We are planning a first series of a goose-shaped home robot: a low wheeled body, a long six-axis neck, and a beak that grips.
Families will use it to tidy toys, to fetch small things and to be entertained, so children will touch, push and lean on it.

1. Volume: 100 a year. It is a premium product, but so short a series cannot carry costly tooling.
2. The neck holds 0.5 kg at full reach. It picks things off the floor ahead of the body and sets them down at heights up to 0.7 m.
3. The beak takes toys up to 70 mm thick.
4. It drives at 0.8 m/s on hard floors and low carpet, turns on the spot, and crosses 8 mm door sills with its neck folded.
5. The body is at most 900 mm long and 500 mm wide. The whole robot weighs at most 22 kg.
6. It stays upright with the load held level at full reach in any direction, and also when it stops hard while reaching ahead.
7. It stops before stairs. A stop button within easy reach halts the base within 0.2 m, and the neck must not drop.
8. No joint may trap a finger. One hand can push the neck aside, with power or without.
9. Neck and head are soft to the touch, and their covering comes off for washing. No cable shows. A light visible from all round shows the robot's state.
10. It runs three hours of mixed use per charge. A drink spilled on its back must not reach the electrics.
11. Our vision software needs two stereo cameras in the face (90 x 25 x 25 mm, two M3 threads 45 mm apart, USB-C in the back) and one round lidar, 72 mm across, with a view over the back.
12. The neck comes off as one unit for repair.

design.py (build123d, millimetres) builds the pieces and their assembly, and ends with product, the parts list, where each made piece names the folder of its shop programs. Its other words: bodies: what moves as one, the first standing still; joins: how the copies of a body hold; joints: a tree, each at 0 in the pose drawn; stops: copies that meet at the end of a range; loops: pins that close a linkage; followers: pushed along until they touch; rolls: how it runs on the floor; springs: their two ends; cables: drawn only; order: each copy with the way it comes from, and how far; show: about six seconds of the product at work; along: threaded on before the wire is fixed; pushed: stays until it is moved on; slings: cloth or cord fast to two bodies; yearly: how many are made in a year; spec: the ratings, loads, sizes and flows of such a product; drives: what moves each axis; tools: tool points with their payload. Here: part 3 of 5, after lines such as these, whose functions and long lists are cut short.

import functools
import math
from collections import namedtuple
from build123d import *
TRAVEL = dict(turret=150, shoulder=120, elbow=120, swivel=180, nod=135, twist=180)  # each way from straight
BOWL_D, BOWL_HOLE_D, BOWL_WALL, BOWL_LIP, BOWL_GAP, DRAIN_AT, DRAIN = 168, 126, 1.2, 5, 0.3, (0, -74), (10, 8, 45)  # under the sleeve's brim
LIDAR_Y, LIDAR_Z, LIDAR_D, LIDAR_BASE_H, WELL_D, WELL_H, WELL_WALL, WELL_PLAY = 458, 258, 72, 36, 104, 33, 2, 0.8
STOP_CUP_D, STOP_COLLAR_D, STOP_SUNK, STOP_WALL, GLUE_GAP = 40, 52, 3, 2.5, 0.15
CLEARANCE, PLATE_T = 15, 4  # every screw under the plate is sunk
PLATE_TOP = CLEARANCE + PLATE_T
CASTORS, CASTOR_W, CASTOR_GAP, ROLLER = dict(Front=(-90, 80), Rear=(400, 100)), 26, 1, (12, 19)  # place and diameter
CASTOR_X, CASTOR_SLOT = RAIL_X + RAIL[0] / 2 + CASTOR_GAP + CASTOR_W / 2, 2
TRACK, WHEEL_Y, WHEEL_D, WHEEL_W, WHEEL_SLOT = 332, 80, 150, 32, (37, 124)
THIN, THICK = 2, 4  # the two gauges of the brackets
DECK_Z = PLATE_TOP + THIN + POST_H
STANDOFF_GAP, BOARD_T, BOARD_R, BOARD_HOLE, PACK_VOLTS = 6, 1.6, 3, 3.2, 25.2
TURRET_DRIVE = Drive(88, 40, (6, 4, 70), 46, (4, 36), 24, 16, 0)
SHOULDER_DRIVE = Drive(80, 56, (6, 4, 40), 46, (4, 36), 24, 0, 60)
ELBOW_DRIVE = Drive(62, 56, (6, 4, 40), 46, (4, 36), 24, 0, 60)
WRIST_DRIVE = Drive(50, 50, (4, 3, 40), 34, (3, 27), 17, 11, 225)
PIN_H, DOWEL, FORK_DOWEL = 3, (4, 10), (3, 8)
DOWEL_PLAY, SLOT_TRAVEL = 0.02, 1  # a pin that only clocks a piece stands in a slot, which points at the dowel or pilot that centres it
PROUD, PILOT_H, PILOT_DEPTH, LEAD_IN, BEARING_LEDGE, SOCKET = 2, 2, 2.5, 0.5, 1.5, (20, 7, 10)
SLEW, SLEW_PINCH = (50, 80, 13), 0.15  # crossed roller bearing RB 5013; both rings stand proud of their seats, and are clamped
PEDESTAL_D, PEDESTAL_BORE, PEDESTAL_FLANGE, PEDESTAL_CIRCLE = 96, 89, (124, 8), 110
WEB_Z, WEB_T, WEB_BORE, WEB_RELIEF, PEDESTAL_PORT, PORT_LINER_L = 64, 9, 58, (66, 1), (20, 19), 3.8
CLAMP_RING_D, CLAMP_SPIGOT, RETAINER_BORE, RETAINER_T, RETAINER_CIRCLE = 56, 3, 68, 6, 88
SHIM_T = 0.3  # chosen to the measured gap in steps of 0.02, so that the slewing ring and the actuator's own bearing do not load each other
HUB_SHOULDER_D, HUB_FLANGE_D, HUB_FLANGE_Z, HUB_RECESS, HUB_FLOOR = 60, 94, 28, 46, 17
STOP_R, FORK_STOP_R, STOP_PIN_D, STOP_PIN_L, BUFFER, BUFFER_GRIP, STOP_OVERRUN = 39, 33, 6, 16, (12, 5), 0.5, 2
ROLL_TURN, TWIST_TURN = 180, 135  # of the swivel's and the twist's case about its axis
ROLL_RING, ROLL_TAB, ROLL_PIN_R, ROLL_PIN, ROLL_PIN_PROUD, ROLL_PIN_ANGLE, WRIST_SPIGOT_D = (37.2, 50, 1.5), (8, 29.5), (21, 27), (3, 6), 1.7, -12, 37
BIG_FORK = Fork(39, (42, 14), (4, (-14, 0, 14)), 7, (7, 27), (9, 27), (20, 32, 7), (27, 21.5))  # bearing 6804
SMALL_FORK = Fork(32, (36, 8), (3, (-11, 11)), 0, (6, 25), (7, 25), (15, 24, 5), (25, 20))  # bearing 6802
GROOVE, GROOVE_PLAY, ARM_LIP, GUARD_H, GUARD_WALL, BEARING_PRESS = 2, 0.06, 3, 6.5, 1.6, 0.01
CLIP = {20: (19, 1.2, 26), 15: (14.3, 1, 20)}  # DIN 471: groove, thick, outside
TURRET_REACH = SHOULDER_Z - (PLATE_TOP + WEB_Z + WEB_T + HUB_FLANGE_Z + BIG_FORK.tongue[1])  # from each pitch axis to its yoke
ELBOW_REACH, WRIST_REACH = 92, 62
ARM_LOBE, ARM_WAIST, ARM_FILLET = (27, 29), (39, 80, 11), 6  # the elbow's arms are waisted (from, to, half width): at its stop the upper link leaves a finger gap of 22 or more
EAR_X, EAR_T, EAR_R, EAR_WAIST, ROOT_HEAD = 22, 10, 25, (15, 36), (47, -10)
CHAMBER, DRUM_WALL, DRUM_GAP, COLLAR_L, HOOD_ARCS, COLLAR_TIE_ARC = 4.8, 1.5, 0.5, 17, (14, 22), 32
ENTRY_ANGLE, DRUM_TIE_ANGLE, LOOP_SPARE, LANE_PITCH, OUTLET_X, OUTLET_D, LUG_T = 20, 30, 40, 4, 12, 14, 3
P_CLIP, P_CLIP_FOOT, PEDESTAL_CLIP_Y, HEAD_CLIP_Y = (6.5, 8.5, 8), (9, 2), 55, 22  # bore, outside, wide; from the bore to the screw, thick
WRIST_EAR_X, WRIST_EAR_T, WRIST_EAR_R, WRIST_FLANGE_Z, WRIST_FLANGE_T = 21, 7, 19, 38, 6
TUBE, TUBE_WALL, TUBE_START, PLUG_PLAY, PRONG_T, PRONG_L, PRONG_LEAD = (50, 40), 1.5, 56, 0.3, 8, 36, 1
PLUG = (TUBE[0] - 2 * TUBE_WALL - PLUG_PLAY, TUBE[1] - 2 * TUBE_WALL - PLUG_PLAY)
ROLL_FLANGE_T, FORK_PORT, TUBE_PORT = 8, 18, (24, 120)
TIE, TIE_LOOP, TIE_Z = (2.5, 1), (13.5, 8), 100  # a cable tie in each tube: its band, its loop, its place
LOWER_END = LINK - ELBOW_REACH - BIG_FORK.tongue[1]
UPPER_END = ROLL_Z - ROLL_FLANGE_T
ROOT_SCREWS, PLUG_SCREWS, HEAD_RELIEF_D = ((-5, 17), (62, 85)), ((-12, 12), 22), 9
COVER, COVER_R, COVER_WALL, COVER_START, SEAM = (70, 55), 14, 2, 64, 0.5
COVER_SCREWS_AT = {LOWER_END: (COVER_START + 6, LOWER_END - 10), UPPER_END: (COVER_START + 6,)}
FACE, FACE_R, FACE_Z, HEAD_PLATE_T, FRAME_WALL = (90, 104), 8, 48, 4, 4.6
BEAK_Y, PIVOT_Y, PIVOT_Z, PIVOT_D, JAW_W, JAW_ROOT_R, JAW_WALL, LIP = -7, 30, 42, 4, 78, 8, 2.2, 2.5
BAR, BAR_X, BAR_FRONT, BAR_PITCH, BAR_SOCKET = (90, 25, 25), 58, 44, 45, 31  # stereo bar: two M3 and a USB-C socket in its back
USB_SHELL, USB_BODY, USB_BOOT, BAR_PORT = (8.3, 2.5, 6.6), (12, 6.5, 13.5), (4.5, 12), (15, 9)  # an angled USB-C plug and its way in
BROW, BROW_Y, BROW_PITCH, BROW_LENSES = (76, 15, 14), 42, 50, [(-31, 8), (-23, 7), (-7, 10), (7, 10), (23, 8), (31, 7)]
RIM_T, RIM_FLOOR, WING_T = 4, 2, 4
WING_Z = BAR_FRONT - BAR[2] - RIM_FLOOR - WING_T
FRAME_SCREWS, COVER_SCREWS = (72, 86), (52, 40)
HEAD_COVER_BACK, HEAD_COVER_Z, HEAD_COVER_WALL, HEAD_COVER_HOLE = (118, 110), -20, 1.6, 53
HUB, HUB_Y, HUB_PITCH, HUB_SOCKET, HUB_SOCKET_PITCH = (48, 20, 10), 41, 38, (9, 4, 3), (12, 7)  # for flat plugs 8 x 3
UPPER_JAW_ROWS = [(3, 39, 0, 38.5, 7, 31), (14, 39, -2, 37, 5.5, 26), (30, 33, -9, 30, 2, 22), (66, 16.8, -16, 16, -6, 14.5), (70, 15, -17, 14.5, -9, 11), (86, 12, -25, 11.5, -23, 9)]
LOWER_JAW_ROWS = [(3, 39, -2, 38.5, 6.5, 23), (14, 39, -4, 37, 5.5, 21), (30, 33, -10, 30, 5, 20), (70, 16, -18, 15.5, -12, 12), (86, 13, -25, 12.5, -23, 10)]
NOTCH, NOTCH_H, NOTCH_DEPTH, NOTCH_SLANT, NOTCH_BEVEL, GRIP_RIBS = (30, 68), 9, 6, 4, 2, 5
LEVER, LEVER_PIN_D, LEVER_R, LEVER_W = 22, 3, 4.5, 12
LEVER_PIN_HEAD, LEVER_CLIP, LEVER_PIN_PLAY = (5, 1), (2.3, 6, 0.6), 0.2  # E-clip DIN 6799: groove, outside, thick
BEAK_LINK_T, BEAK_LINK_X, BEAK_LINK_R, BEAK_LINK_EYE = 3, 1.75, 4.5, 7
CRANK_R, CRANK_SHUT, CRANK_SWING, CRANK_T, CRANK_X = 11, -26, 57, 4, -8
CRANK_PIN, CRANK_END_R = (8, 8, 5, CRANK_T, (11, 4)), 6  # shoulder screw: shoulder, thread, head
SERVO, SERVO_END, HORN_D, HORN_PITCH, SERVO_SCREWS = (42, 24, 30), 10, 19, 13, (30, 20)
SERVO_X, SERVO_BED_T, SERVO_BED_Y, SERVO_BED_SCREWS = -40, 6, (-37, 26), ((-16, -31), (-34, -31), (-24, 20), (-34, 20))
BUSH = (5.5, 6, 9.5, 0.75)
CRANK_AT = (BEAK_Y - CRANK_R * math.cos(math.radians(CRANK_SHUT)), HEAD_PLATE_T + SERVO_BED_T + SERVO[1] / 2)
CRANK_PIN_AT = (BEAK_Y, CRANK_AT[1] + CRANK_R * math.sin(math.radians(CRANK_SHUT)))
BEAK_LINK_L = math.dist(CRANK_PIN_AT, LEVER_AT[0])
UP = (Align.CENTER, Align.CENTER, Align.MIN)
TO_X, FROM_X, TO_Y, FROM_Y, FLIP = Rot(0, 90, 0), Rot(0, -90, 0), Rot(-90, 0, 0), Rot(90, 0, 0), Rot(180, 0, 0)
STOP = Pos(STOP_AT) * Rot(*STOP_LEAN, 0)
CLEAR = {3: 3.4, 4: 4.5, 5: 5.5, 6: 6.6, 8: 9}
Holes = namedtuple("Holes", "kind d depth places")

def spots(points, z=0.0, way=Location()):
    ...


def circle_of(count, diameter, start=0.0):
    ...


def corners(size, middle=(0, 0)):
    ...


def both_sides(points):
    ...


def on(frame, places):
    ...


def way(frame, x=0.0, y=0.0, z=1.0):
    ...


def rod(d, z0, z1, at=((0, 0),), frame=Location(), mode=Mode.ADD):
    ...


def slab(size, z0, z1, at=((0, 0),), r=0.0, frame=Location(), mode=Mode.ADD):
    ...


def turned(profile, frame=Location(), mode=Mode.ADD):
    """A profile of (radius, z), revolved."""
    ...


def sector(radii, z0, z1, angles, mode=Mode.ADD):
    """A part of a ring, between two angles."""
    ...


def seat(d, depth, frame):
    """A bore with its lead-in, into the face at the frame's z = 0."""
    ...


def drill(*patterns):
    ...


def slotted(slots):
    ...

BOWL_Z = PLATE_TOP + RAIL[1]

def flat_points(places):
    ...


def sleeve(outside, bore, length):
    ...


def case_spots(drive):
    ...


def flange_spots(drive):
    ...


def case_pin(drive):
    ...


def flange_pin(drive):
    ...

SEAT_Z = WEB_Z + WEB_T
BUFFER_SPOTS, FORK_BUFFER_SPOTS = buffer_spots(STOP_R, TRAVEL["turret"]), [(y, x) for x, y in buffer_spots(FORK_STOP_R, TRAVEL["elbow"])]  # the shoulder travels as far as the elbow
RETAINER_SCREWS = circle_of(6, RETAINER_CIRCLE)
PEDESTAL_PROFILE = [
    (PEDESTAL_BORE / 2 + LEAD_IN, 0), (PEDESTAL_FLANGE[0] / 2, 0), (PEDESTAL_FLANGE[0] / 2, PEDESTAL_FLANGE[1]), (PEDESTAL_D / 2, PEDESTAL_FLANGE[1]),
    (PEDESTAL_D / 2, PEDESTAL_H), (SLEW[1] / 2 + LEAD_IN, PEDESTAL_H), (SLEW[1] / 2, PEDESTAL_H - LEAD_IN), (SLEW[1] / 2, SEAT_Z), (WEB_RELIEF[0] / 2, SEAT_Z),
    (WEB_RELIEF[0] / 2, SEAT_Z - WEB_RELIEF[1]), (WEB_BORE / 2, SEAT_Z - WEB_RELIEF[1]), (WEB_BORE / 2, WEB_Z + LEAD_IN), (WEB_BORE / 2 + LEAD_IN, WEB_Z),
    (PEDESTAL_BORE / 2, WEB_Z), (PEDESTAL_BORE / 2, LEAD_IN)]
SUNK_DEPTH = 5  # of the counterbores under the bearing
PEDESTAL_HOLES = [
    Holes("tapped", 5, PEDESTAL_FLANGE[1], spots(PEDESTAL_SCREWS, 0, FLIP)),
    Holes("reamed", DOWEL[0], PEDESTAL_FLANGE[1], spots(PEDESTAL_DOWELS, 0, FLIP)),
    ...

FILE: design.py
# The web's bore centres the actuator, and a radial slot takes the pin on its case.
PEDESTAL_PIN_SLOT = Holes("slot", TURRET_DRIVE.screws[1], WEB_T - SUNK_DEPTH, spots(case_pin(TURRET_DRIVE), SEAT_Z - SUNK_DEPTH, Rot(0, 0, TURRET_DRIVE.pin)))


def make_pedestal():
    with BuildPart() as pedestal:
        turned(PEDESTAL_PROFILE)
        drill(*PEDESTAL_HOLES)
        slotted(PEDESTAL_PIN_SLOT)
    return pedestal.part


def make_pedestal_shroud():
    """Rests on the bowl's lip, and runs up to the fork: no finger reaches the turret's stop."""
    bore, foot = PEDESTAL_D / 2 + 0.2, BOWL_Z + BOWL_LIP
    brim, top = BOWL_HOLE_D / 2 + 3 * BOWL_WALL, PLATE_TOP + SEAT_Z + HUB_FLANGE_Z - ARM_LIP - 1
    with BuildPart() as shroud:
        turned([(bore, foot), (brim, foot), (brim, foot + BOWL_WALL), (bore + BOWL_WALL, foot + BOWL_WALL), (bore + BOWL_WALL, top), (bore, top)])
    return shroud.part


CLAMP_RING_H = WEB_T - PROUD - SHIM_T
CLAMP_TOP = CLAMP_RING_H + CLAMP_SPIGOT  # the spigot centres it in the slewing ring
CLAMP_RING_PROFILE = [
    (TURRET_DRIVE.pilot / 2 + LEAD_IN, 0), (CLAMP_RING_D / 2, 0), (CLAMP_RING_D / 2, CLAMP_RING_H), (SLEW[0] / 2, CLAMP_RING_H), (SLEW[0] / 2, CLAMP_TOP - LEAD_IN),
    (SLEW[0] / 2 - LEAD_IN, CLAMP_TOP), (TURRET_DRIVE.pilot / 2, CLAMP_TOP), (TURRET_DRIVE.pilot / 2, LEAD_IN)]
CLAMP_RING_HOLES = [Holes("clear", 4, CLAMP_TOP, spots(flange_spots(TURRET_DRIVE), CLAMP_TOP)), Holes("reamed", DOWEL[0], CLAMP_TOP, spots(flange_pin(TURRET_DRIVE), CLAMP_TOP))]


def make_turret_shim():
    with BuildPart() as shim:
        rod(TURRET_DRIVE.flange_d, 0, SHIM_T)
        rod(TURRET_DRIVE.pilot + 1, 0, SHIM_T, mode=Mode.SUBTRACT)
        drill(Holes("clear", 4, SHIM_T, spots(flange_spots(TURRET_DRIVE) + flange_pin(TURRET_DRIVE), SHIM_T)))
    return shim.part


def make_clamp_ring():
    with BuildPart() as ring:
        turned(CLAMP_RING_PROFILE)
        drill(*CLAMP_RING_HOLES)
    return ring.part


RETAINER_HOLES = [Holes("sunk", 3, RETAINER_T, spots(RETAINER_SCREWS, RETAINER_T)), Holes("reamed", STOP_PIN_D, RETAINER_T, spots(BUFFER_SPOTS, RETAINER_T))]


def make_bearing_retainer():
    with BuildPart() as retainer:
        rod(PEDESTAL_D, 0, RETAINER_T)
        rod(RETAINER_BORE, 0, RETAINER_T, mode=Mode.SUBTRACT)
        drill(*RETAINER_HOLES)
    return retainer.part


def tongue_holes(fork, z):
    """Tapped holes in both ends of a yoke, for its arms."""
    d, places = fork.screws
    return Holes("blind", d, 2.5 * d, [Pos(side * (fork.half + GROOVE), y, z) * (TO_X if side > 0 else FROM_X) for side in (-1, 1) for y in places])


def tongue_dowels(fork, z):
    return Holes("dowel", FORK_DOWEL[0], FORK_DOWEL[1] / 2 + 0.5, [Pos(side * (fork.half + GROOVE), side * fork.dowel, z) * (TO_X if side > 0 else FROM_X) for side in (-1, 1)])


HUB_H, HUB_NOSE = HUB_FLANGE_Z + BIG_FORK.tongue[1], CLAMP_SPIGOT + SLEW_PINCH
HUB_PROFILE = [
    (TURRET_DRIVE.bore / 2, HUB_NOSE), (SLEW[0] / 2 - LEAD_IN, HUB_NOSE), (SLEW[0] / 2, HUB_NOSE + LEAD_IN), (SLEW[0] / 2, SLEW[2]), (HUB_SHOULDER_D / 2, SLEW[2]),
    (HUB_SHOULDER_D / 2, HUB_FLANGE_Z), (HUB_FLANGE_D / 2, HUB_FLANGE_Z), (HUB_FLANGE_D / 2, HUB_H), (HUB_RECESS / 2 + 1, HUB_H), (HUB_RECESS / 2, HUB_H - 1),
    (HUB_RECESS / 2, HUB_FLOOR), (TURRET_DRIVE.bore / 2, HUB_FLOOR)]
HUB_HOLES = [
    Holes("reamed", STOP_PIN_D, BIG_FORK.tongue[1], [Pos(0, -STOP_R, HUB_H)]),
    Holes("clear", 4, HUB_FLOOR - HUB_NOSE, spots(flange_spots(TURRET_DRIVE), HUB_NOSE, FLIP)),
    Holes("reamed", DOWEL[0] + DOWEL_PLAY, HUB_FLOOR - HUB_NOSE, spots(flange_pin(TURRET_DRIVE), HUB_NOSE, FLIP)),
    tongue_holes(BIG_FORK, HUB_H - BIG_FORK.tongue[1] / 2),
    tongue_dowels(BIG_FORK, HUB_H - BIG_FORK.tongue[1] / 2),
]


def make_turret_hub():
    with BuildPart() as hub:
        turned(HUB_PROFILE)
        slab((20, HUB_FLANGE_D), HUB_FLANGE_Z, HUB_H, both_sides([(BIG_FORK.half + GROOVE + 10, 0)]), mode=Mode.SUBTRACT)
        drill(*HUB_HOLES)
    return hub.part


# ---------------------------------------------------------------- forks
# An arm lies with its inner face on z = 0 and its outer face up, the joint's axis at the origin and the yoke toward +x.
def arm_frame(fork, side):
    return Location(Plane((side * fork.half, 0, 0), (0, 0, -1), (side, 0, 0)))


def guard_spots(fork):
    return circle_of(2, 2 * fork.guard[1], 135 if fork is SMALL_FORK else 90)


def arm_spots(drive):
    return circle_of(drive.screws[0], drive.screws[2])


def pad_height(fork, drive):
    return fork.half + (EAR_X if fork is BIG_FORK else WRIST_EAR_X) - PROUD - drive.length


def drum_radius(drive):
    return drive.d / 2 + CHAMBER + DRUM_WALL

def yoke_holes(fork, reach, thick):
    return Holes("sunk", fork.screws[0], thick - GROOVE, spots([(reach + fork.tongue[1] / 2, y) for y in fork.screws[1]], thick))


def yoke_dowel(fork, reach, thick):
    return Holes("reamed", FORK_DOWEL[0] + DOWEL_PLAY, thick - GROOVE, [Pos(reach + fork.tongue[1] / 2, fork.dowel, thick)])


def socket_side(drive):
    return -1 if drive is SHOULDER_DRIVE else 1


def lug_spot(radius):
    """Where a ring of this radius is screwed to an arm."""
    return [(radius + 5, 0)]


def motor_arm_holes(fork, reach, drive):
    thick, pad, side = fork.motor_arm[0], pad_height(fork, drive), socket_side(drive)
    pin = Holes("reamed", drive.screws[1], thick + pad, spots([(-side * y, -side * x) for x, y in case_pin(drive)], thick))
    return [yoke_holes(fork, reach, thick), Holes("sunk", drive.screws[1], thick + pad, spots(arm_spots(drive), thick)), Holes("tapped", 3, thick + pad, spots(guard_spots(fork), thick)),
            yoke_dowel(fork, reach, thick), pin, Holes("tapped", 3, thick, spots(lug_spot(drum_radius(drive)), thick))]


STOP_GUARD_R = FORK_STOP_R + BUFFER[0] / 2 + 0.3 + DRUM_WALL


def idler_arm_holes(fork, reach):
    thick = fork.idler_arm[0]
    stops = [Holes("reamed", STOP_PIN_D, thick, spots(FORK_BUFFER_SPOTS, thick))] * (fork is BIG_FORK)
    lug = [Holes("tapped", 3, thick, spots(lug_spot(STOP_GUARD_R), thick))] * (fork is BIG_FORK)
    return [yoke_holes(fork, reach, thick), Holes("tapped", 3, thick, spots(guard_spots(fork), thick)), yoke_dowel(fork, reach, thick), *stops, *lug]


def tangent_from(radius, x, y):
    """Where the line from a point meets a circle round the origin, on the side away from +x."""
    angle = math.atan2(y, x) + math.acos(radius / math.hypot(x, y))
    return radius * math.cos(angle), radius * math.sin(angle)


def arm_outline(fork, reach, radius, lobes):
    """Lobes carry the buffers of a stop."""
    (wide, tongue), (start, stop, half) = fork.tongue, ARM_WAIST
    bends = [ARM_LOBE] * lobes + [(start, half), (stop, half)] * (reach == ELBOW_REACH)
    side = [*bends, (reach, wide / 2), (reach + tongue + ARM_LIP, wide / 2)]
    side = [tangent_from(radius, *side[0]), *side]
    with BuildSketch(mode=Mode.PRIVATE) as outline:
        Circle(radius)
        Polygon(*((x, -y) for x, y in side), *side[::-1], align=None)
        fillet(outline.vertices().group_by(Axis.X)[-1], 3)
        if bends:
            fillet([outline.vertices().sort_by_distance((x, hand * y, 0))[0] for x, y in bends for hand in (-1, 1)], ARM_FILLET)
    return outline.sketch


def arm_blank(fork, reach, thick, radius, lobes=False):
    extrude(arm_outline(fork, reach, radius, lobes), thick)
    slab((fork.tongue[1] + GROOVE_PLAY, 2 * radius), 0, GROOVE, [(reach + fork.tongue[1] / 2, 0)], mode=Mode.SUBTRACT)


def motor_arm(fork, reach, drive):
    (thick, radius), pad = fork.motor_arm, pad_height(fork, drive)
    with BuildPart() as arm:
        arm_blank(fork, reach, thick, radius)
        rod(2 * radius - 1, -pad, 0)
        seat(drive.pilot, pad + thick, Pos(0, 0, -pad) * FLIP)
        drill(*motor_arm_holes(fork, reach, drive))
    return arm.part


def idler_arm(fork, reach):
    (thick, radius), (_, outside, width) = fork.idler_arm, fork.bearing
    with BuildPart() as arm:
        arm_blank(fork, reach, thick, radius, lobes=fork is BIG_FORK)
        seat(outside - BEARING_PRESS, width, Pos(0, 0, thick))
        rod(outside - 2 * BEARING_LEDGE, 0, thick, mode=Mode.SUBTRACT)
        drill(*idler_arm_holes(fork, reach))
    return arm.part


def make_shoulder_motor_arm():
    return motor_arm(BIG_FORK, TURRET_REACH, SHOULDER_DRIVE)


def make_shoulder_idler_arm():
    return idler_arm(BIG_FORK, TURRET_REACH)


def make_elbow_motor_arm():
    return motor_arm(BIG_FORK, ELBOW_REACH, ELBOW_DRIVE)


def make_elbow_idler_arm():
    return idler_arm(BIG_FORK, ELBOW_REACH)


def make_wrist_motor_arm():
    return motor_arm(SMALL_FORK, WRIST_REACH, WRIST_DRIVE)


def make_wrist_idler_arm():
    return idler_arm(SMALL_FORK, WRIST_REACH)


# An idler shaft is pressed into its ear, and its bearing into the arm, both on the bench. The inner ring then slides onto the shaft by hand, so that no press
#   bears on the actuator; it lies between collar and circlip, and medium-strength retaining compound, on an activator, keeps it from creeping.
PRESS, SEAT_PLAY = 0.04, 0.03  # interference in the ear, and play in the bearing


def idler_stations(fork):
    """From the ear's outer face: how deep the shaft is pressed in, where its bearing starts, and where the circlip does."""
    ear, thick = (EAR_X, EAR_T) if fork is BIG_FORK else (WRIST_EAR_X, WRIST_EAR_T)
    outside = fork.half + fork.idler_arm[0] - ear - thick
    return thick - PILOT_DEPTH, outside - fork.bearing[2], outside


def idler_profile(fork):
    depth, start, end = idler_stations(fork)
    r, (groove, clip, _) = fork.bearing[0] / 2, CLIP[fork.bearing[0]]
    pressed, collar, bore = r + PRESS / 2, r + 1.5, r - 4
    r -= SEAT_PLAY / 2
    return [(bore, -depth), (pressed - LEAD_IN, -depth), (pressed, LEAD_IN - depth), (pressed, 0), (collar, 0), (collar, start), (r, start), (r, end),
            (groove / 2, end), (groove / 2, end + clip + 0.1), (r, end + clip + 0.1), (r, end + 2.5), (r - LEAD_IN, end + 3), (bore, end + 3)]


def make_idler_shaft():
    with BuildPart() as shaft:
        turned(idler_profile(BIG_FORK))
    return shaft.part


def make_wrist_idler_shaft():
    with BuildPart() as shaft:
        turned(idler_profile(SMALL_FORK))
    return shaft.part


def circlip(d):
    groove, thick, outside = CLIP[d]
    with BuildPart() as clip:
        add(sleeve(outside - 2.5, groove, thick))
        rod(3.6, 0, thick, [(groove / 2 + 1.8, side * 3) for side in (-1, 1)])
        slab((outside / 2, 2), 0, thick, [(outside / 2, 0)], mode=Mode.SUBTRACT)
        rod(1.6, 0, thick, [(groove / 2 + 1.8, side * 3) for side in (-1, 1)], mode=Mode.SUBTRACT)
    return clip.part


def guard(fork):
    """A cap that keeps cloth and fingers off the screw heads and the circlip."""
    r = fork.guard[0]
    with BuildPart() as cap:
        rod(2 * r, 0, GUARD_H)
        fillet(cap.edges().sort_by(Axis.Z)[-1], 2)
        rod(2 * (r - GUARD_WALL), 0, GUARD_H - GUARD_WALL, mode=Mode.SUBTRACT)
        rod(7, 0, GUARD_H - 1, guard_spots(fork))
        drill(Holes("sunk", 3, GUARD_H, spots(guard_spots(fork), GUARD_H)))
    return cap.part


def make_joint_guard():
    return guard(BIG_FORK)


def make_wrist_guard():
    return guard(SMALL_FORK)


def make_stop_buffer():
    return sleeve(BUFFER[0], STOP_PIN_D - BUFFER_GRIP, BUFFER[1])


def lug(radius, z0, z1):
    """A ring's foot on an arm, with its screw hole."""
    slab((11, 10), z0, z1, [(radius + 4.5, 0)], r=1)
    rod(CLEAR[3], z0, z1, lug_spot(radius), mode=Mode.SUBTRACT)


def make_stop_guard():
    """Lies inside the idler arm of shoulder or elbow, which are alike here, and with the drum shuts in the stop pin, the buffers and the ear."""
    r, radius, deep = STOP_GUARD_R, BIG_FORK.idler_arm[1], BIG_FORK.half - EAR_X - EAR_T - DRUM_GAP
    with BuildPart() as ring:
        rod(2 * r, 0, DRUM_WALL)
        extrude(offset(arm_outline(BIG_FORK, ELBOW_REACH, radius, True), 0.3, mode=Mode.PRIVATE), DRUM_WALL, mode=Mode.SUBTRACT)
        slab((r, 2 * r), 0, DRUM_WALL, [(ARM_LOBE[0] - ARM_FILLET + r / 2, 0)], mode=Mode.SUBTRACT)
        add(Pos(0, 0, -deep) * sleeve(2 * r, 2 * (r - DRUM_WALL), deep))
        lug(r, -THIN, 0)
    return ring.part


# ---------------------------------------------------------------- cable chambers
# Bus and head lead cross each pitch joint side by side in a U, which rolls round the barrel at half the joint's speed and keeps its length.
#   The collar on the fork and the drum on the link shut it in, and each ties one of its legs. They have z along the joint's axis and the yoke toward +x.
def barrel_back(fork, drive):
    return pad_height(fork, drive) - fork.half


def past_socket(drive, arc):
    """The angle from the yoke to the place that lies an arc beyond the socket."""
    return 90 + math.degrees(2 * arc / drive.d)


def outlet_x(fork):
    return OUTLET_X * (fork is BIG_FORK)


def on_drum(drive, angle, z):
    return Rot(0, 0, socket_side(drive) * angle) * Pos(drum_radius(drive), 0, z) * TO_X * Rot(0, 0, 90)


def collar_tie(fork, drive):
    return on_drum(drive, past_socket(drive, COLLAR_TIE_ARC), barrel_back(fork, drive) + 2 + SOCKET[2] / 2)


def drum_tie(fork, drive):
    return on_drum(drive, 180 + DRUM_TIE_ANGLE, outlet_x(fork))


def tie_holes(place, depth):
    return Holes("plain", TIE[0] + 1, depth, on(place, spots([(0, side * (TIE_LOOP[1] + TIE[1]) / 2) for side in (-1, 1)])))


def drum_lug(fork):
    """The face of the link that the drum is screwed to, and the two screws."""
    face, radius, pitch = (ROOT_HEAD[1], (ROOT_HEAD[0] + TUBE_START) / 2, 18) if fork is BIG_FORK else (WRIST_EAR_X, WRIST_FLANGE_Z - 3.5, 14)
    return face, [(-radius, side * pitch / 2) for side in (-1, 1)]


def collar(fork, drive):
    back, side, r, outer = barrel_back(fork, drive), socket_side(drive), drive.d / 2, drum_radius(drive)
    arm, floor, mouth, hood = -fork.half, back + DRUM_WALL, back + COLLAR_L, math.hypot(r + SOCKET[1], SOCKET[0] / 2) + 0.4
    start, end = past_socket(drive, -HOOD_ARCS[0]), past_socket(drive, HOOD_ARCS[1])
    with BuildPart() as ring:
        turned([(r + 0.2, arm), (outer, arm), (outer, mouth), (r + CHAMBER, mouth), (r + CHAMBER, floor), (r + 0.2, floor)])
        sector((r + CHAMBER, hood + DRUM_WALL), arm, mouth, (side * start, side * past_socket(drive, HOOD_ARCS[1] + DRUM_WALL)))
        sector((r, hood), floor, mouth, (side * ENTRY_ANGLE, side * end), Mode.SUBTRACT)
        lug(outer, arm, arm + THIN)
        drill(tie_holes(collar_tie(fork, drive), DRUM_WALL + 0.2))
    return ring.part


def drum(fork, drive):
    r, outer, side = drive.d / 2, drum_radius(drive), socket_side(drive)
    mouth, ear = barrel_back(fork, drive) + COLLAR_L + DRUM_GAP, barrel_back(fork, drive) + drive.length + PROUD
    face, screws = drum_lug(fork)
    with BuildPart() as ring:
        turned([(r + CHAMBER, mouth), (outer, mouth), (outer, ear), (r - 2, ear), (r - 2, ear - DRUM_WALL), (r + CHAMBER, ear - DRUM_WALL)])
        slab((3.3 - screws[0][0] - r / 2, 2 * screws[1][1] + 7), face - LUG_T, face, [((screws[0][0] - 3.3 - r / 2) / 2, 0)], r=3)
        rod(2 * (r + CHAMBER), mouth, ear - DRUM_WALL, mode=Mode.SUBTRACT)
        rod(2 * (r - 2), mouth, ear, mode=Mode.SUBTRACT)
        if fork is BIG_FORK:  # it runs on over the ear
            turned([(r, ear - DRUM_WALL), (STOP_GUARD_R, ear - DRUM_WALL), (STOP_GUARD_R, ear + EAR_T), (STOP_GUARD_R - DRUM_WALL, ear + EAR_T), (STOP_GUARD_R - DRUM_WALL, ear), (r, ear)])
            slab((STOP_GUARD_R, 2 * EAR_WAIST[0] + 2.4), ear, ear + EAR_T, [(-STOP_GUARD_R, 0)], mode=Mode.SUBTRACT)
        slab((OUTLET_D - 4, OUTLET_D + 4), r, outer, [(0, -3 * side)], r=4, frame=Pos(0, 0, outlet_x(fork)) * FROM_X, mode=Mode.SUBTRACT)
        drill(tie_holes(drum_tie(fork, drive), DRUM_WALL + 0.2), Holes("clear", 3, LUG_T, spots(screws, face)))
    return ring.part


def make_shoulder_collar():
    return collar(BIG_FORK, SHOULDER_DRIVE)


def make_shoulder_drum():
    return drum(BIG_FORK, SHOULDER_DRIVE)


def make_elbow_collar():
    return collar(BIG_FORK, ELBOW_DRIVE)


def make_elbow_drum():
    return drum(BIG_FORK, ELBOW_DRIVE)


def make_wrist_collar():
    return collar(SMALL_FORK, WRIST_DRIVE)


def make_wrist_drum():
    return drum(SMALL_FORK, WRIST_DRIVE)


def make_p_clip():
    (bore, outside, wide), (reach, thick) = P_CLIP, P_CLIP_FOOT
    axis = Pos(0, 0, outside / 2) * TO_Y
    with BuildPart() as clip:
        rod(outside, -wide / 2, wide / 2, frame=axis)
        slab((reach + wide / 2, wide), 0, thick, [(reach / 2 + wide / 4, 0)])
        rod(bore, -wide / 2, wide / 2, frame=axis, mode=Mode.SUBTRACT)
        drill(Holes("clear", 3, thick, [Pos(reach, 0, thick)]))
    return clip.part


# ---------------------------------------------------------------- links
def plug_places(stations, y):
    """Places on the front and the back of a link, at (x, z)."""
    return [Pos(x, side * y, z) * (TO_Y if side > 0 else FROM_Y) for side in (1, -1) for x, z in stations]


def far_screws(end):
    return [(x, end - PLUG_SCREWS[1]) for x in PLUG_SCREWS[0]]


ROOT_STATIONS = [(x, z) for z in ROOT_SCREWS[1] for x in ROOT_SCREWS[0]]
EAR_FACE = Location(Plane((EAR_X + EAR_T, 0, 0), (0, 0, -1), (1, 0, 0)))
EAR_BACK = EAR_FACE * Pos(0, 0, -EAR_T) * FLIP
STOP_SPOT = Pos(-FORK_STOP_R, 0)


def drum_screws(fork):
    """Places on the link's face, in the link's frame."""
    face, screws = drum_lug(fork)
    return on(TO_X, spots(screws, face, FLIP))


ROOT_HOLES = [
    Holes("clear", 4, EAR_T, on(EAR_FACE, spots(flange_spots(SHOULDER_DRIVE)))),
    Holes("reamed", STOP_PIN_D, EAR_T, [EAR_FACE * STOP_SPOT]),
    Holes("reamed", SHOULDER_DRIVE.flange_screws[0], EAR_T, on(EAR_FACE, spots(flange_pin(SHOULDER_DRIVE)))),
    Holes("tapped", 4, PRONG_T + 2, plug_places(ROOT_STATIONS, PLUG[1] / 2)),
    Holes("tapped", 3, PRONG_T, plug_places([(0, COVER_SCREWS_AT[LOWER_END][0])], PLUG[1] / 2)),
    Holes("blind", 3, 7, drum_screws(BIG_FORK)),
    Holes("plain", OUTLET_D, PRONG_L + TUBE_START - ROOT_HEAD[0], [Pos(OUTLET_X, 0, TUBE_START + PRONG_L)]),
]


def make_root_fitting():
    """Bolts to an actuator's output and plugs into a link tube; the harness enters through its head."""
    (head, back), half, tip, (waist, waist_z) = ROOT_HEAD, PLUG[1] / 2, TUBE_START + PRONG_L, EAR_WAIST
    side = [tangent_from(EAR_R, waist_z, waist)[::-1], EAR_WAIST, (half, head), (half, TUBE_START)]
    with BuildPart() as fitting:
        with BuildSketch(Plane.YZ.offset(EAR_X)) as ear:
            Circle(EAR_R)
            Polygon(*side, *((-y, z) for y, z in side[::-1]), align=None)
            fillet([ear.vertices().sort_by_distance((hand * waist, waist_z, 0))[0] for hand in (-1, 1)], 9)
        extrude(amount=EAR_T)
        with BuildSketch(Plane.YZ.offset(back)):
            Polygon((half, head), (half, tip - PRONG_LEAD), (half - PRONG_LEAD, tip), (PRONG_LEAD - half, tip), (-half, tip - PRONG_LEAD), (-half, head), align=None)
            with Locations((0, tip)):
                SlotOverall(2 * PRONG_L, PLUG[1] - 2 * PRONG_T, rotation=90, mode=Mode.SUBTRACT)
        extrude(amount=PLUG[0] / 2 - back)
        seat(BIG_FORK.bearing[0], EAR_T, EAR_FACE)
        seat(SHOULDER_DRIVE.pilot, PILOT_DEPTH, EAR_BACK)
        drill(*ROOT_HOLES)
    return fitting.part


PRONG_HOLES = Holes("tapped", 4, PRONG_T, plug_places(far_screws(0), PLUG[1] / 2))


def prongs():
    """Two prongs below z = 0 that plug into a link tube."""
    half = PLUG[1] / 2
    with BuildSketch(Plane.YZ) as section:
        Polygon((half - PRONG_T, 0), (half - PRONG_T, -PRONG_L), (half - PRONG_LEAD, -PRONG_L), (half, PRONG_LEAD - PRONG_L), (half, 0), align=None)
        mirror(about=Plane.YZ)
    extrude(section.sketch, PLUG[0] / 2, both=True)


ELBOW_YOKE_HOLES = [PRONG_HOLES, Holes("tapped", 3, PRONG_T, plug_places([(0, COVER_SCREWS_AT[LOWER_END][1] - LOWER_END)], PLUG[1] / 2)),
                    tongue_holes(BIG_FORK, BIG_FORK.tongue[1] / 2), tongue_dowels(BIG_FORK, BIG_FORK.tongue[1] / 2)]


def make_elbow_yoke():
    with BuildPart() as yoke:
        slab((2 * (BIG_FORK.half + GROOVE), BIG_FORK.tongue[0]), 0, BIG_FORK.tongue[1])
        prongs()
        slab((2 * FORK_PORT, FORK_PORT), 0, BIG_FORK.tongue[1], r=FORK_PORT / 2, mode=Mode.SUBTRACT)
        drill(*ELBOW_YOKE_HOLES)
    return yoke.part


HEAD_RELIEFS = Holes("flat", HEAD_RELIEF_D, PRONG_L, spots(case_spots(WRIST_DRIVE)[1::2], -PRONG_L, FLIP))
ROLL_PIN_HOLE = Holes("dowel", WRIST_DRIVE.screws[1], PIN_H + 0.5, on(Rot(0, 0, ROLL_TURN), spots(case_pin(WRIST_DRIVE), ROLL_FLANGE_T)))
ROLL_FITTING_HOLES = [HEAD_RELIEFS, PRONG_HOLES, ROLL_PIN_HOLE, Holes("sunk", 3, ROLL_FLANGE_T, spots(case_spots(WRIST_DRIVE), 0, FLIP))]


def make_roll_fitting():
    with BuildPart() as fitting:
        slab((TUBE[0], WRIST_DRIVE.d), 0, ROLL_FLANGE_T, r=12)
        prongs()
        seat(WRIST_DRIVE.pilot, ROLL_FLANGE_T, Pos(0, 0, ROLL_FLANGE_T))
        drill(*ROLL_FITTING_HOLES)
    return fitting.part


PORT_PLACE, TIE_PLACE = (Pos(-TUBE[0] / 2, 0, z) * FROM_X for z in (TUBE_PORT[1], TIE_Z))


def tube_holes(end):
    port = [Holes("plain", TUBE_PORT[0], TUBE_WALL, [PORT_PLACE])] * (end == UPPER_END)
    return [Holes("clear", 4, TUBE_WALL, plug_places(ROOT_STATIONS + far_screws(end), TUBE[1] / 2)),
            Holes("clear", 3, TUBE_WALL, plug_places([(0, z) for z in COVER_SCREWS_AT[end]], TUBE[1] / 2)), tie_holes(TIE_PLACE, TUBE_WALL), *port]


def link_tube(end):
    with BuildPart() as tube:
        slab(TUBE, TUBE_START, end, r=TUBE_WALL)
        slab([size - 2 * TUBE_WALL for size in TUBE], TUBE_START, end, mode=Mode.SUBTRACT)
        drill(*tube_holes(end))
    return tube.part


def make_lower_tube():
    return link_tube(LOWER_END)


def make_upper_tube():
    return link_tube(UPPER_END)


def make_snap_bush():
    r, under = TUBE_PORT[0] / 2 - 0.05, -TUBE_WALL - 0.1
    with BuildPart() as bush:
        turned([(r - 1.2, 1.2), (r + 1.5, 1.2), (r + 1.5, 0), (r, 0), (r, under), (r + 0.5, under), (r - 0.3, under - 1.5), (r - 1.2, under - 1.5)])
        with PolarLocations(r, 6), Locations((0, 0, -5)):
            Box(4, 2, 5, align=UP, mode=Mode.SUBTRACT)
    return bush.part


def cable_tie(deep):
    (wide, thick), across = TIE, TIE_LOOP[1]
    with BuildPart() as tie:
        slab((wide, across + 2 * thick), -deep - thick, thick)
        slab((wide, across), -deep, 0, mode=Mode.SUBTRACT)
        slab((wide + 2, 4), thick, thick + 3)
    return tie.part


def liner(hole, length):
    """A ring of nylon tube that keeps cables off a bore's edge."""
    return sleeve(hole - 0.1, hole - 4, length)


# ---------------------------------------------------------------- wrist
# The output's pin meets the ring's tab and takes the ring along until its notch ends on the case's pin: each roll axis stops just past a half turn either way.
ROLL_FREE = 180 - math.degrees(math.asin((ROLL_TAB[0] + ROLL_PIN[0]) / 2 / ROLL_PIN_R[1]))
ROLL_FLOAT = TRAVEL["swivel"] + STOP_OVERRUN - ROLL_FREE


def roll_stop_spot(turn):
    """The output's pin, opposite the tab when the joint is straight."""
    return circle_of(1, 2 * ROLL_PIN_R[1], turn + ROLL_PIN_ANGLE)


def make_stop_ring():
    bore, outside, thick = ROLL_RING
    half = ROLL_FLOAT + math.degrees(math.asin(ROLL_PIN[0] / 2 / ROLL_PIN_R[0]))
    with BuildPart() as ring:
        with BuildSketch():
            Circle(outside / 2)
            with Locations((-ROLL_TAB[1] / 2, 0)):
                RectangleRounded(*ROLL_TAB[::-1], 1)
            Circle(bore / 2, mode=Mode.SUBTRACT)
        extrude(amount=thick)
        sector((bore / 4, ROLL_PIN_R[0] + ROLL_PIN[0] / 2 + 0.3), 0, thick, (-half, half), Mode.SUBTRACT)
    return ring.part


WRIST_YOKE_HOLES = [
    Holes("clear", 3, SMALL_FORK.tongue[1], spots(flange_spots(WRIST_DRIVE), SMALL_FORK.tongue[1])),
    Holes("reamed", WRIST_DRIVE.flange_screws[0], SMALL_FORK.tongue[1], spots(flange_pin(WRIST_DRIVE) + roll_stop_spot(ROLL_TURN), SMALL_FORK.tongue[1])),
    tongue_holes(SMALL_FORK, SMALL_FORK.tongue[1] / 2),
    tongue_dowels(SMALL_FORK, SMALL_FORK.tongue[1] / 2),
]


def make_wrist_yoke():
    with BuildPart() as yoke:
        slab((2 * (SMALL_FORK.half + GROOVE), SMALL_FORK.tongue[0]), 0, SMALL_FORK.tongue[1])
        seat(WRIST_DRIVE.pilot, SMALL_FORK.tongue[1], FLIP)
        drill(*WRIST_YOKE_HOLES)
    return yoke.part


WRIST_EAR_FACE = Location(Plane((WRIST_EAR_X + WRIST_EAR_T, 0, 0), (0, 0, -1), (1, 0, 0)))
WRIST_EAR_BACK = WRIST_EAR_FACE * Pos(0, 0, -WRIST_EAR_T) * FLIP
TWIST_SEAT = Pos(0, 0, WRIST_FLANGE_Z + WRIST_FLANGE_T) * Rot(0, 0, TWIST_TURN)
WRIST_BRACKET_HOLES = [
    Holes("clear", 3, WRIST_EAR_T, on(WRIST_EAR_FACE, spots(flange_spots(WRIST_DRIVE)))),
    Holes("reamed", WRIST_DRIVE.flange_screws[0], WRIST_EAR_T, on(WRIST_EAR_FACE, spots(flange_pin(WRIST_DRIVE)))),
    Holes("tapped", 3, WRIST_EAR_T, on(WRIST_EAR_FACE, spots(drum_lug(SMALL_FORK)[1]))),
    Holes("clear", 3, WRIST_FLANGE_T, on(TWIST_SEAT, spots(case_spots(WRIST_DRIVE)))),
    Holes("dowel", WRIST_DRIVE.screws[1], PIN_H + 0.5, on(TWIST_SEAT, spots(case_pin(WRIST_DRIVE)))),
]


def make_wrist_bracket():
    """An angle from the nod actuator's output to the back of the twist actuator."""
    outer, top = WRIST_EAR_X + WRIST_EAR_T, WRIST_FLANGE_Z + WRIST_FLANGE_T
    with BuildPart() as bracket:
        with BuildSketch(Plane.YZ.offset(WRIST_EAR_X)):
            Circle(WRIST_EAR_R)
            Rectangle(2 * WRIST_EAR_R, WRIST_FLANGE_Z, align=(Align.CENTER, Align.MIN))
        extrude(amount=WRIST_EAR_T)
        slab((outer + WRIST_EAR_R, 2 * WRIST_EAR_R), WRIST_FLANGE_Z, top, [((outer - WRIST_EAR_R) / 2, 0)])
        chamfer(bracket.edges().filter_by(Axis.Z).group_by(Axis.X)[0], 4)
        seat(SMALL_FORK.bearing[0], WRIST_EAR_T, WRIST_EAR_FACE)
        seat(WRIST_DRIVE.pilot, PILOT_DEPTH, WRIST_EAR_BACK)
        seat(WRIST_DRIVE.pilot, WRIST_FLANGE_T, TWIST_SEAT)
        drill(*WRIST_BRACKET_HOLES)
    return bracket.part


# ================================================================ head
WINDOW = (FACE[0] - 2 * FRAME_WALL, 2 * (PIVOT_Y + JAW_ROOT_R + 2))
BROW_BACK = FACE_Z - 1 - BROW[2]
BAR_PLACES = [Pos(side * BAR_X, 0, BAR_FRONT - BAR[2]) * Rot(0, 0, 90) for side in (1, -1)]
SERVO_PLACE = Location(Plane((SERVO_X, *CRANK_AT), (0, 1, 0), (1, 0, 0)))
CRANK_PLACE = Location(Plane((CRANK_X, *CRANK_AT), (0, 1, 0), (1, 0, 0))) * Rot(0, 0, CRANK_SHUT)
JAW_PLACES = [Pos(0, BEAK_Y + side * PIVOT_Y, PIVOT_Z) * Rot(0, 0, turn) for side, turn in ((1, 0), (-1, 180))]
HUB_SCREWS = [(side * HUB_PITCH / 2, HUB_Y) for side in (-1, 1)]
HEAD_PLATE_HOLES = [
    Holes("sunk", 3, HEAD_PLATE_T, spots(flange_spots(WRIST_DRIVE), HEAD_PLATE_T)),
    Holes("tapped", 3, HEAD_PLATE_T, spots(HUB_SCREWS + [(P_CLIP_FOOT[0], HEAD_CLIP_Y)], HEAD_PLATE_T)),
    Holes("reamed", WRIST_DRIVE.pilot, HEAD_PLATE_T, [Pos(0, 0, HEAD_PLATE_T)]),
    Holes("reamed", WRIST_DRIVE.flange_screws[0], HEAD_PLATE_T, spots(flange_pin(WRIST_DRIVE) + roll_stop_spot(TWIST_TURN), HEAD_PLATE_T)),
    Holes("sunk", 4, HEAD_PLATE_T, spots(SERVO_BED_SCREWS, 0, FLIP)),
]
HUB_SOCKETS = corners(HUB_SOCKET_PITCH)


def make_head_plate():
    with BuildPart() as plate:
        slab(FACE, 0, HEAD_PLATE_T, r=FACE_R)
        slab((16, 62), 0, HEAD_PLATE_T, [(31, 0)], r=8, mode=Mode.SUBTRACT)
        slab((24, 20), 0, HEAD_PLATE_T, [(6, -34)], r=8, mode=Mode.SUBTRACT)
        slab((26, 14), 0, HEAD_PLATE_T, [(0, HUB_Y)], r=2, mode=Mode.SUBTRACT)
        drill(*HEAD_PLATE_HOLES, Holes("clear", 3, HEAD_PLATE_T, spots(corners(FRAME_SCREWS), HEAD_PLATE_T)))
    return plate.part


FRAME_INSERTS = spots(corners(FRAME_SCREWS), HEAD_PLATE_T, FLIP)
WING_INSERTS = spots(corners([2 * size for size in COVER_SCREWS]), WING_Z, FLIP)
BAR_SCREWS = [place * Pos(side * BAR_PITCH / 2, 0, -RIM_FLOOR - WING_T) * FLIP for place in BAR_PLACES for side in (-1, 1)]
BROW_SCREWS = spots([(side * BROW_PITCH / 2, BROW_Y) for side in (-1, 1)], BROW_BACK - 2, FLIP)
# The pivot pins slide in, and the side cameras shut them in.
PIVOT_HOLES = Holes("plain", PIVOT_D + 0.2, FRAME_WALL, [place * turn * Pos(0, 0, FACE[0] / 2) for place in JAW_PLACES for turn in (TO_X, FROM_X)])
BAR_PLUGS = [Pos(side * BAR_X, BAR_SOCKET, BAR_FRONT - BAR[2]) * Rot(0, 180, 0) for side in (1, -1)]


def make_face_frame():
    with BuildPart() as frame:
        slab(FACE, HEAD_PLATE_T, FACE_Z, r=FACE_R)
        chamfer(frame.edges().group_by(Axis.Z)[-1], 1)
        slab((2 * BAR_X + BAR[1] + 2 * RIM_T - 4, BAR[0] + 2 * RIM_T - 4), WING_Z, WING_Z + WING_T, r=14)  # wings behind the cameras
        slab(WINDOW, HEAD_PLATE_T, FACE_Z, [(0, BEAK_Y)], r=3, mode=Mode.SUBTRACT)
        slab((BROW[0] + 0.4, BROW[1] + 0.4), BROW_BACK, FACE_Z, [(0, BROW_Y)], r=4, mode=Mode.SUBTRACT)
        slab((FRAME_SCREWS[0] - 12, 20), HEAD_PLATE_T, BROW_BACK - 2, [(0, BROW_Y - 2)], r=3, mode=Mode.SUBTRACT)
        slab((14, 8), BROW_BACK - 2, BROW_BACK, [(0, BROW_Y)], r=2, mode=Mode.SUBTRACT)
        rod(10, HEAD_PLATE_T, HEAD_PLATE_T + 10, corners(FRAME_SCREWS))
        slab((6, 2), FACE_Z - 1.5, FACE_Z, [(x, -FACE[1] / 2 + 3) for x in (-22, -12, 12, 22)], r=1, mode=Mode.SUBTRACT)
        slab(BAR_PORT, WING_Z, WING_Z + WING_T, both_sides([(BAR_X, BAR_SOCKET)]), r=BAR_PORT[1] / 2, mode=Mode.SUBTRACT)
        slab((CRANK_PIN[4][0] + 1,) * 2, 0, BAR_X, r=0.5, frame=Pos(WINDOW[0] / 2, *CRANK_PIN_AT) * TO_X, mode=Mode.SUBTRACT)  # the crank pin's way in
        drill(Holes("plain", 4, 7, FRAME_INSERTS), Holes("plain", 4, WING_T, WING_INSERTS), Holes("clear", 3, WING_T, BAR_SCREWS), Holes("clear", 3, 2, BROW_SCREWS), PIVOT_HOLES)
    return frame.part


def camera_rim(side):
    """The pale cup round a side camera, open toward the face frame."""
    inner = FACE[0] / 2 + 0.2 - BAR_X
    with BuildPart() as rim:
        slab((BAR[1] + 2 * RIM_T + 20, BAR[0] + 2 * RIM_T), -RIM_FLOOR, BAR[2] - 0.5, [(-10 * side, 0)], r=BAR[1] / 2 + RIM_T - 1)
        fillet(rim.edges().group_by(Axis.Z)[-1], 1.5)
        split(bisect_by=Plane.YZ.offset(inner * side), keep=Keep.TOP if side > 0 else Keep.BOTTOM)
        slab((BAR[1] + 20.4, BAR[0] + 0.4), 0, BAR[2], [(-10 * side, 0)], r=BAR[1] / 2, mode=Mode.SUBTRACT)
        slab(BAR_PORT, -RIM_FLOOR, 0, [(0, end * BAR_SOCKET) for end in (-1, 1)], r=BAR_PORT[1] / 2, mode=Mode.SUBTRACT)
        drill(Holes("clear", 3, RIM_FLOOR, spots([(0, end * BAR_PITCH / 2) for end in (-1, 1)])))
    return rim.part


def make_camera_rim():
    return camera_rim(1)


def make_head_cover():  # one half
    front, wall = (2 * BAR_X + BAR[1] + 2 * RIM_T - 4, FACE[1] + 6), HEAD_COVER_WALL
    with BuildPart() as cover:
        for inset, mode in ((0, Mode.ADD), (wall, Mode.SUBTRACT)):
            with BuildSketch(Plane.XY.offset(WING_Z)):
                RectangleRounded(front[0] - 2 * inset, front[1] - 2 * inset, 30 - inset)
            with BuildSketch(Plane.XY.offset(HEAD_COVER_Z + inset)):
                RectangleRounded(HEAD_COVER_BACK[0] - 2 * inset, HEAD_COVER_BACK[1] - 2 * inset, 20 - inset)
            loft(mode=mode)
        screws = [(COVER_SCREWS[0], side * COVER_SCREWS[1]) for side in (-1, 1)]
        rod(10, HEAD_COVER_Z, WING_Z, screws)
        rod(6.6, HEAD_COVER_Z, WING_Z - 2, screws, mode=Mode.SUBTRACT)
        drill(Holes("clear", 3, 2, spots(screws, WING_Z)))
        rod(HEAD_COVER_HOLE, HEAD_COVER_Z, HEAD_COVER_Z + wall, mode=Mode.SUBTRACT)
        split(bisect_by=Plane.YZ.offset(SEAM / 2), keep=Keep.TOP)
    return cover.part


def make_usb_hub():
    with BuildPart() as hub:
        slab(HUB, 0, HUB[2], r=2)
        slab(HUB_SOCKET, -HUB_SOCKET[2], 0, HUB_SOCKETS)  # uplink, supply, brow camera and microphones
        slab(HUB_SOCKET[2::-2], HUB[2] - HUB_SOCKET[1] - 1, HUB[2] - 1, both_sides([((HUB[0] + HUB_SOCKET[2]) / 2, 4)]))  # side cameras
        drill(Holes("clear", 3, HUB[2], spots([(x, 0) for x, _ in HUB_SCREWS], HUB[2])))
    return hub.part


def make_camera_plug():
    with BuildPart() as plug:
        slab(USB_SHELL, -USB_SHELL[2], 0, r=USB_SHELL[1] / 2)
        slab(USB_BODY, 0, USB_BODY[2], r=USB_BODY[1] / 2)
        rod(USB_BOOT[0], 0, USB_BOOT[1], frame=Pos(0, 0, USB_BODY[2] - 3) * FROM_Y)
    return plug.part


def make_microphone_board():
    with BuildPart() as board:
        slab((26, 12), 0, BOARD_T, r=2)
        slab((4, 3), BOARD_T, 3, [(-9, 0), (9, 0)])
        slab((7, 5), BOARD_T, 4.5)
    return board.part


# ---------------------------------------------------------------- beak
# A jaw has its pivot at the origin, z toward its tip and y away from the other jaw.
MOUTH = LIP - PIVOT_Y
BUSH_HOLES = Holes("reamed", BUSH[0], JAW_W / 2, [turn * Pos(0, 0, JAW_W / 2) for turn in (TO_X, FROM_X)])
LEVER_HOLE = Holes("reamed", LEVER_PIN_D, LEVER_W, [Pos(LEVER_W / 2 - BEAK_LINK_X, -LEVER, 0) * TO_X])


def facets(rows, inset=0.0):
    sections = []
    for z, lip, shoulder_y, shoulder, ridge_y, ridge in rows:
        half = [(lip - inset, MOUTH + inset), (shoulder - inset, shoulder_y - inset / 2), (ridge - inset / 2, ridge_y - inset)]
        sections.append(Wire.make_polygon([(x, y, z) for x, y in half + [(-x, y) for x, y in half[::-1]]]))
    return Solid.make_loft(sections, ruled=True)


def lip_at(z):
    """Half the width of the upper jaw's lip at this station."""
    for (z0, w0, *_), (z1, w1, *_) in zip(UPPER_JAW_ROWS, UPPER_JAW_ROWS[1:]):
        if z <= z1:
            return w0 + (w1 - w0) * (z - z0) / (z1 - z0)


def notches(*sections):
    """The two side notches, or the lugs that sit in them, through sections of (grown all round, depth under the lip)."""
    (z0, z1), outlines = NOTCH, []
    taper = (lip_at(z1) - lip_at(z0)) / (z1 - z0)
    for grow, depth in sections:
        top = MOUTH + NOTCH_H + grow
        outline = [(MOUTH, z0 - grow), (MOUTH, z1 + grow), (top, z1 + grow - NOTCH_SLANT), (top, z0 - grow + NOTCH_SLANT)]
        outlines.append([(lip_at(z0) + taper * (z - z0) - depth, y, z) for y, z in outline])
    return [Solid.make_loft([Wire.make_polygon([(side * x, y, z) for x, y, z in outline]) for outline in outlines], ruled=True) for side in (1, -1)]


def jaw(rows):
    room = facets(rows[:-1], JAW_WALL).cut(*notches((JAW_WALL, NOTCH_DEPTH + JAW_WALL), (JAW_WALL, -JAW_WALL)))
    with BuildPart() as beak:
        add(facets(rows))
        add(room, mode=Mode.SUBTRACT)
        add(notches((0, NOTCH_DEPTH), (0, NOTCH_BEVEL), (2 * NOTCH_BEVEL, -NOTCH_BEVEL)), mode=Mode.SUBTRACT)
        rod(2 * JAW_ROOT_R - 3, -JAW_W / 2, JAW_W / 2, frame=TO_X)
        with BuildSketch(Plane.YZ.offset(-BEAK_LINK_X)):  # lever
            with Locations((-LEVER, 0)):
                Circle(LEVER_R)
            Polygon((0, -LEVER_R), (2, 14), (MOUTH + 1, 22), (MOUTH + 1, 3), (-LEVER, -LEVER_R), align=None)
        extrude(amount=LEVER_W / 2, both=True)
        slab((BEAK_LINK_T + 0.6, 20), -LEVER_R, BEAK_LINK_R + 2, [(-BEAK_LINK_X, -LEVER - 2)], mode=Mode.SUBTRACT)
        drill(BUSH_HOLES, LEVER_HOLE)
    return beak.part


def make_upper_jaw():
    return jaw(UPPER_JAW_ROWS)


def make_lower_jaw():
    return jaw(LOWER_JAW_ROWS)

def make_grip_insert():
    stations = (14, 30, 70, UPPER_JAW_ROWS[-1][0] - 1)
    half = [(lip_at(z) - 1.2, z) for z in stations]
    sole = Face(Wire.make_polygon([(x, 0.05 - PIVOT_Y, z) for x, z in half + [(-x, z) for x, z in half[::-1]]]))
    with BuildPart() as insert:
        extrude(sole, LIP - 0.05, dir=(0, 1, 0))
        add(notches((0, NOTCH_DEPTH), (0, 1.2)))
        step = (NOTCH[1] - NOTCH[0]) / (GRIP_RIBS + 1)
        grooves = [(lip_at(z) - 1.2, z) for z in (NOTCH[0] + step * k for k in range(1, GRIP_RIBS + 1))]
        rod(3, -MOUTH - NOTCH_H, -MOUTH - 2, both_sides(grooves), FROM_Y, Mode.SUBTRACT)
        slab((2 * JAW_W, 1.5), PIVOT_Y - 0.8, PIVOT_Y, [(0, z) for z in range(24, 82, 6)], frame=FROM_Y, mode=Mode.SUBTRACT)
    return insert.part


SERVO_THREADS = Holes("blind", 3, 5, [Pos(along, -SERVO[1] / 2, up) * FROM_Y for along, up in corners(SERVO_SCREWS, (SERVO[0] / 2 - SERVO_END, SERVO[2] / 2))])
HORN_SPOTS = [(0, -HORN_PITCH / 2), (0, HORN_PITCH / 2)]
HORN_T = CRANK_X - SERVO_X - SERVO[2] + 2
HORN_THREADS = Holes("tapped", 3, HORN_T, spots(HORN_SPOTS))


def make_servo_case():
    with BuildPart() as servo:
        slab(SERVO, 0, SERVO[2], [(SERVO[0] / 2 - SERVO_END, 0)], r=3)
        rod(HORN_D + 0.4, SERVO[2] - 2.2, SERVO[2], mode=Mode.SUBTRACT)
        drill(SERVO_THREADS)
    return servo.part


SERVO_BED_HOLES = [Holes("sunk", 3, SERVO_BED_T, spots(flat_points(on(SERVO_PLACE, SERVO_THREADS.places)), 0, FLIP)), Holes("tapped", 4, SERVO_BED_T, spots(SERVO_BED_SCREWS, 0, FLIP))]


def make_servo_bed():
    """The servo lies on it, and it on the head plate: the links' pull goes through metal all the way to the frame's corners."""
    low, high = SERVO_BED_Y
    with BuildPart() as bed:
        slab((SERVO[2], high - low), 0, SERVO_BED_T, [(SERVO_X + SERVO[2] / 2, (low + high) / 2)], r=4)
        drill(*SERVO_BED_HOLES)
    return bed.part


LEVER_GROOVE = -LEVER_W - LEVER_PIN_PLAY


def make_lever_pin():
    """A solid pin, which the link's eye turns on; its head bears on z = 0."""
    r, (head, high), (groove, _, clip) = LEVER_PIN_D / 2, LEVER_PIN_HEAD, LEVER_CLIP
    far = LEVER_GROOVE - clip - 0.05
    with BuildPart() as pin:
        turned([(0, high), (head / 2, high), (head / 2, 0), (r, 0), (r, LEVER_GROOVE), (groove / 2, LEVER_GROOVE), (groove / 2, far), (r, far), (r, far - 0.7), (r - 0.3, far - 1), (0, far - 1)])
    return pin.part


def make_lever_clip():
    groove, outside, thick = LEVER_CLIP
    with BuildPart() as clip:
        add(sleeve(outside, groove, thick))
        slab((outside / 2, 0.85 * groove), 0, thick, [(outside / 4, 0)], mode=Mode.SUBTRACT)
    return clip.part


def make_servo_horn():
    with BuildPart() as horn:
        rod(HORN_D, -HORN_T, 0)
        drill(HORN_THREADS)
    return horn.part


CRANK_HOLES = [Holes("sunk", 3, CRANK_T, spots(HORN_SPOTS, CRANK_T)), Holes("tapped", CRANK_PIN[2], CRANK_T, [Pos(CRANK_R, 0, CRANK_T)])]
BEAK_LINK_HOLES = [Holes("reamed", CRANK_PIN[0] + 0.05, BEAK_LINK_T, [Pos(0, 0, BEAK_LINK_T)]), Holes("reamed", LEVER_PIN_D + 0.05, BEAK_LINK_T, [Pos(BEAK_LINK_L, 0, BEAK_LINK_T)])]


def make_crank():
    with BuildPart() as crank:
        rod(2 * CRANK_R + 1, 0, CRANK_T)
        slab((CRANK_R + 2 * CRANK_END_R, 2 * CRANK_END_R), 0, CRANK_T, [(CRANK_R / 2, 0)], r=CRANK_END_R)
        drill(*CRANK_HOLES)
    return crank.part


def make_beak_link():
    with BuildPart() as link:
        slab((BEAK_LINK_L + 2 * BEAK_LINK_R, 2 * BEAK_LINK_R), 0, BEAK_LINK_T, [(BEAK_LINK_L / 2, 0)], r=BEAK_LINK_R)
        rod(2 * BEAK_LINK_EYE, 0, BEAK_LINK_T)
        drill(*BEAK_LINK_HOLES)
    return link.part


# ================================================================ assembly
# Every screw in a metal thread goes in with medium threadlocker, and every shaft, pin and bearing that is pressed into metal with retaining compound.
PLACES, BODIES, JOINS, SCREWS = {}, {}, [], {}
CAP, BUTTON, SUNK = "ISO4762", "ISO7380", "ISO10642"
SCREW_NAMES = {CAP: "Cap screw", BUTTON: "Button screw", SUNK: "Countersunk screw"}
ABOVE, BELOW = Vector(0, 0, 1), Vector(0, 0, -1)


def fit(piece, body, *places, to=None, by="press"):
    """Notes copies of a piece on a body, with what they are joined to, and gives their names."""
    names = []
    for place in places:
        PLACES.setdefault(piece, []).append(place)
        names.append(f"{piece}-{len(PLACES[piece])}")
    BODIES.setdefault(body, []).extend(names)
    JOINS.extend([name, to, by] for name in names if to)
    return names


def step(names, source=ABOVE, travel=120):
    return [{"put": names, "from": source, "travel": travel}]


def put(piece, body, *places, source=None, travel=120, **join):
    """Steps that bring copies to their places, each along its own z unless a source is given."""
    batches = {}
    for name, place in zip(fit(piece, body, *places, **join), places):
        batches.setdefault(tuple(round(v, 6) for v in source or way(place)), []).append(name)
    return [move for heading, names in batches.items() for move in step(names, heading, travel)]


def screws(standard, d, length, body, places, well=0):
    name = f"{SCREW_NAMES[standard]} M{d}x{length}"
    SCREWS[name] = (standard, d, length)
    return put(name, body, *places, travel=length + well + 4)


def group(name, steps, source=ABOVE, travel=120):
    return [{"group": name, "steps": steps}, *step([f"@{name}"], source, travel)]


def last(piece):
    return f"{piece}-{len(PLACES[piece])}"


def lifted(places, height):
    return [place * Pos(0, 0, height) for place in places]


def under_plate(points):
    return spots(points, CLEARANCE, FLIP)


def on_plate(points, height):
    return spots(points, PLATE_TOP + height)


# ---------------------------------------------------------------- chassis
WHEELS = {name: Location(Plane((side * TRACK / 2, WHEEL_Y, WHEEL_D / 2), (0, 0, 1), (side, 0, 0))) for name, side in (("left wheel", 1), ("right wheel", -1))}
CASTOR_AXLES = {f"{end.lower()} {name} castor": (end, side, Pos(side * CASTOR_X, y, d / 2) * turn) for name, side, turn in (("left", 1, TO_X), ("right", -1, FROM_X)) for end, (y, d) in CASTORS.items()}
BOARD_Z = DECK_Z + THIN + STANDOFF_GAP
DRIVER_Z = PLATE_TOP + STANDOFF_GAP
LIDAR, STOP_SEAT = Pos(0, LIDAR_Y, LIDAR_Z), STOP * Pos(0, 0, -STOP_SUNK)
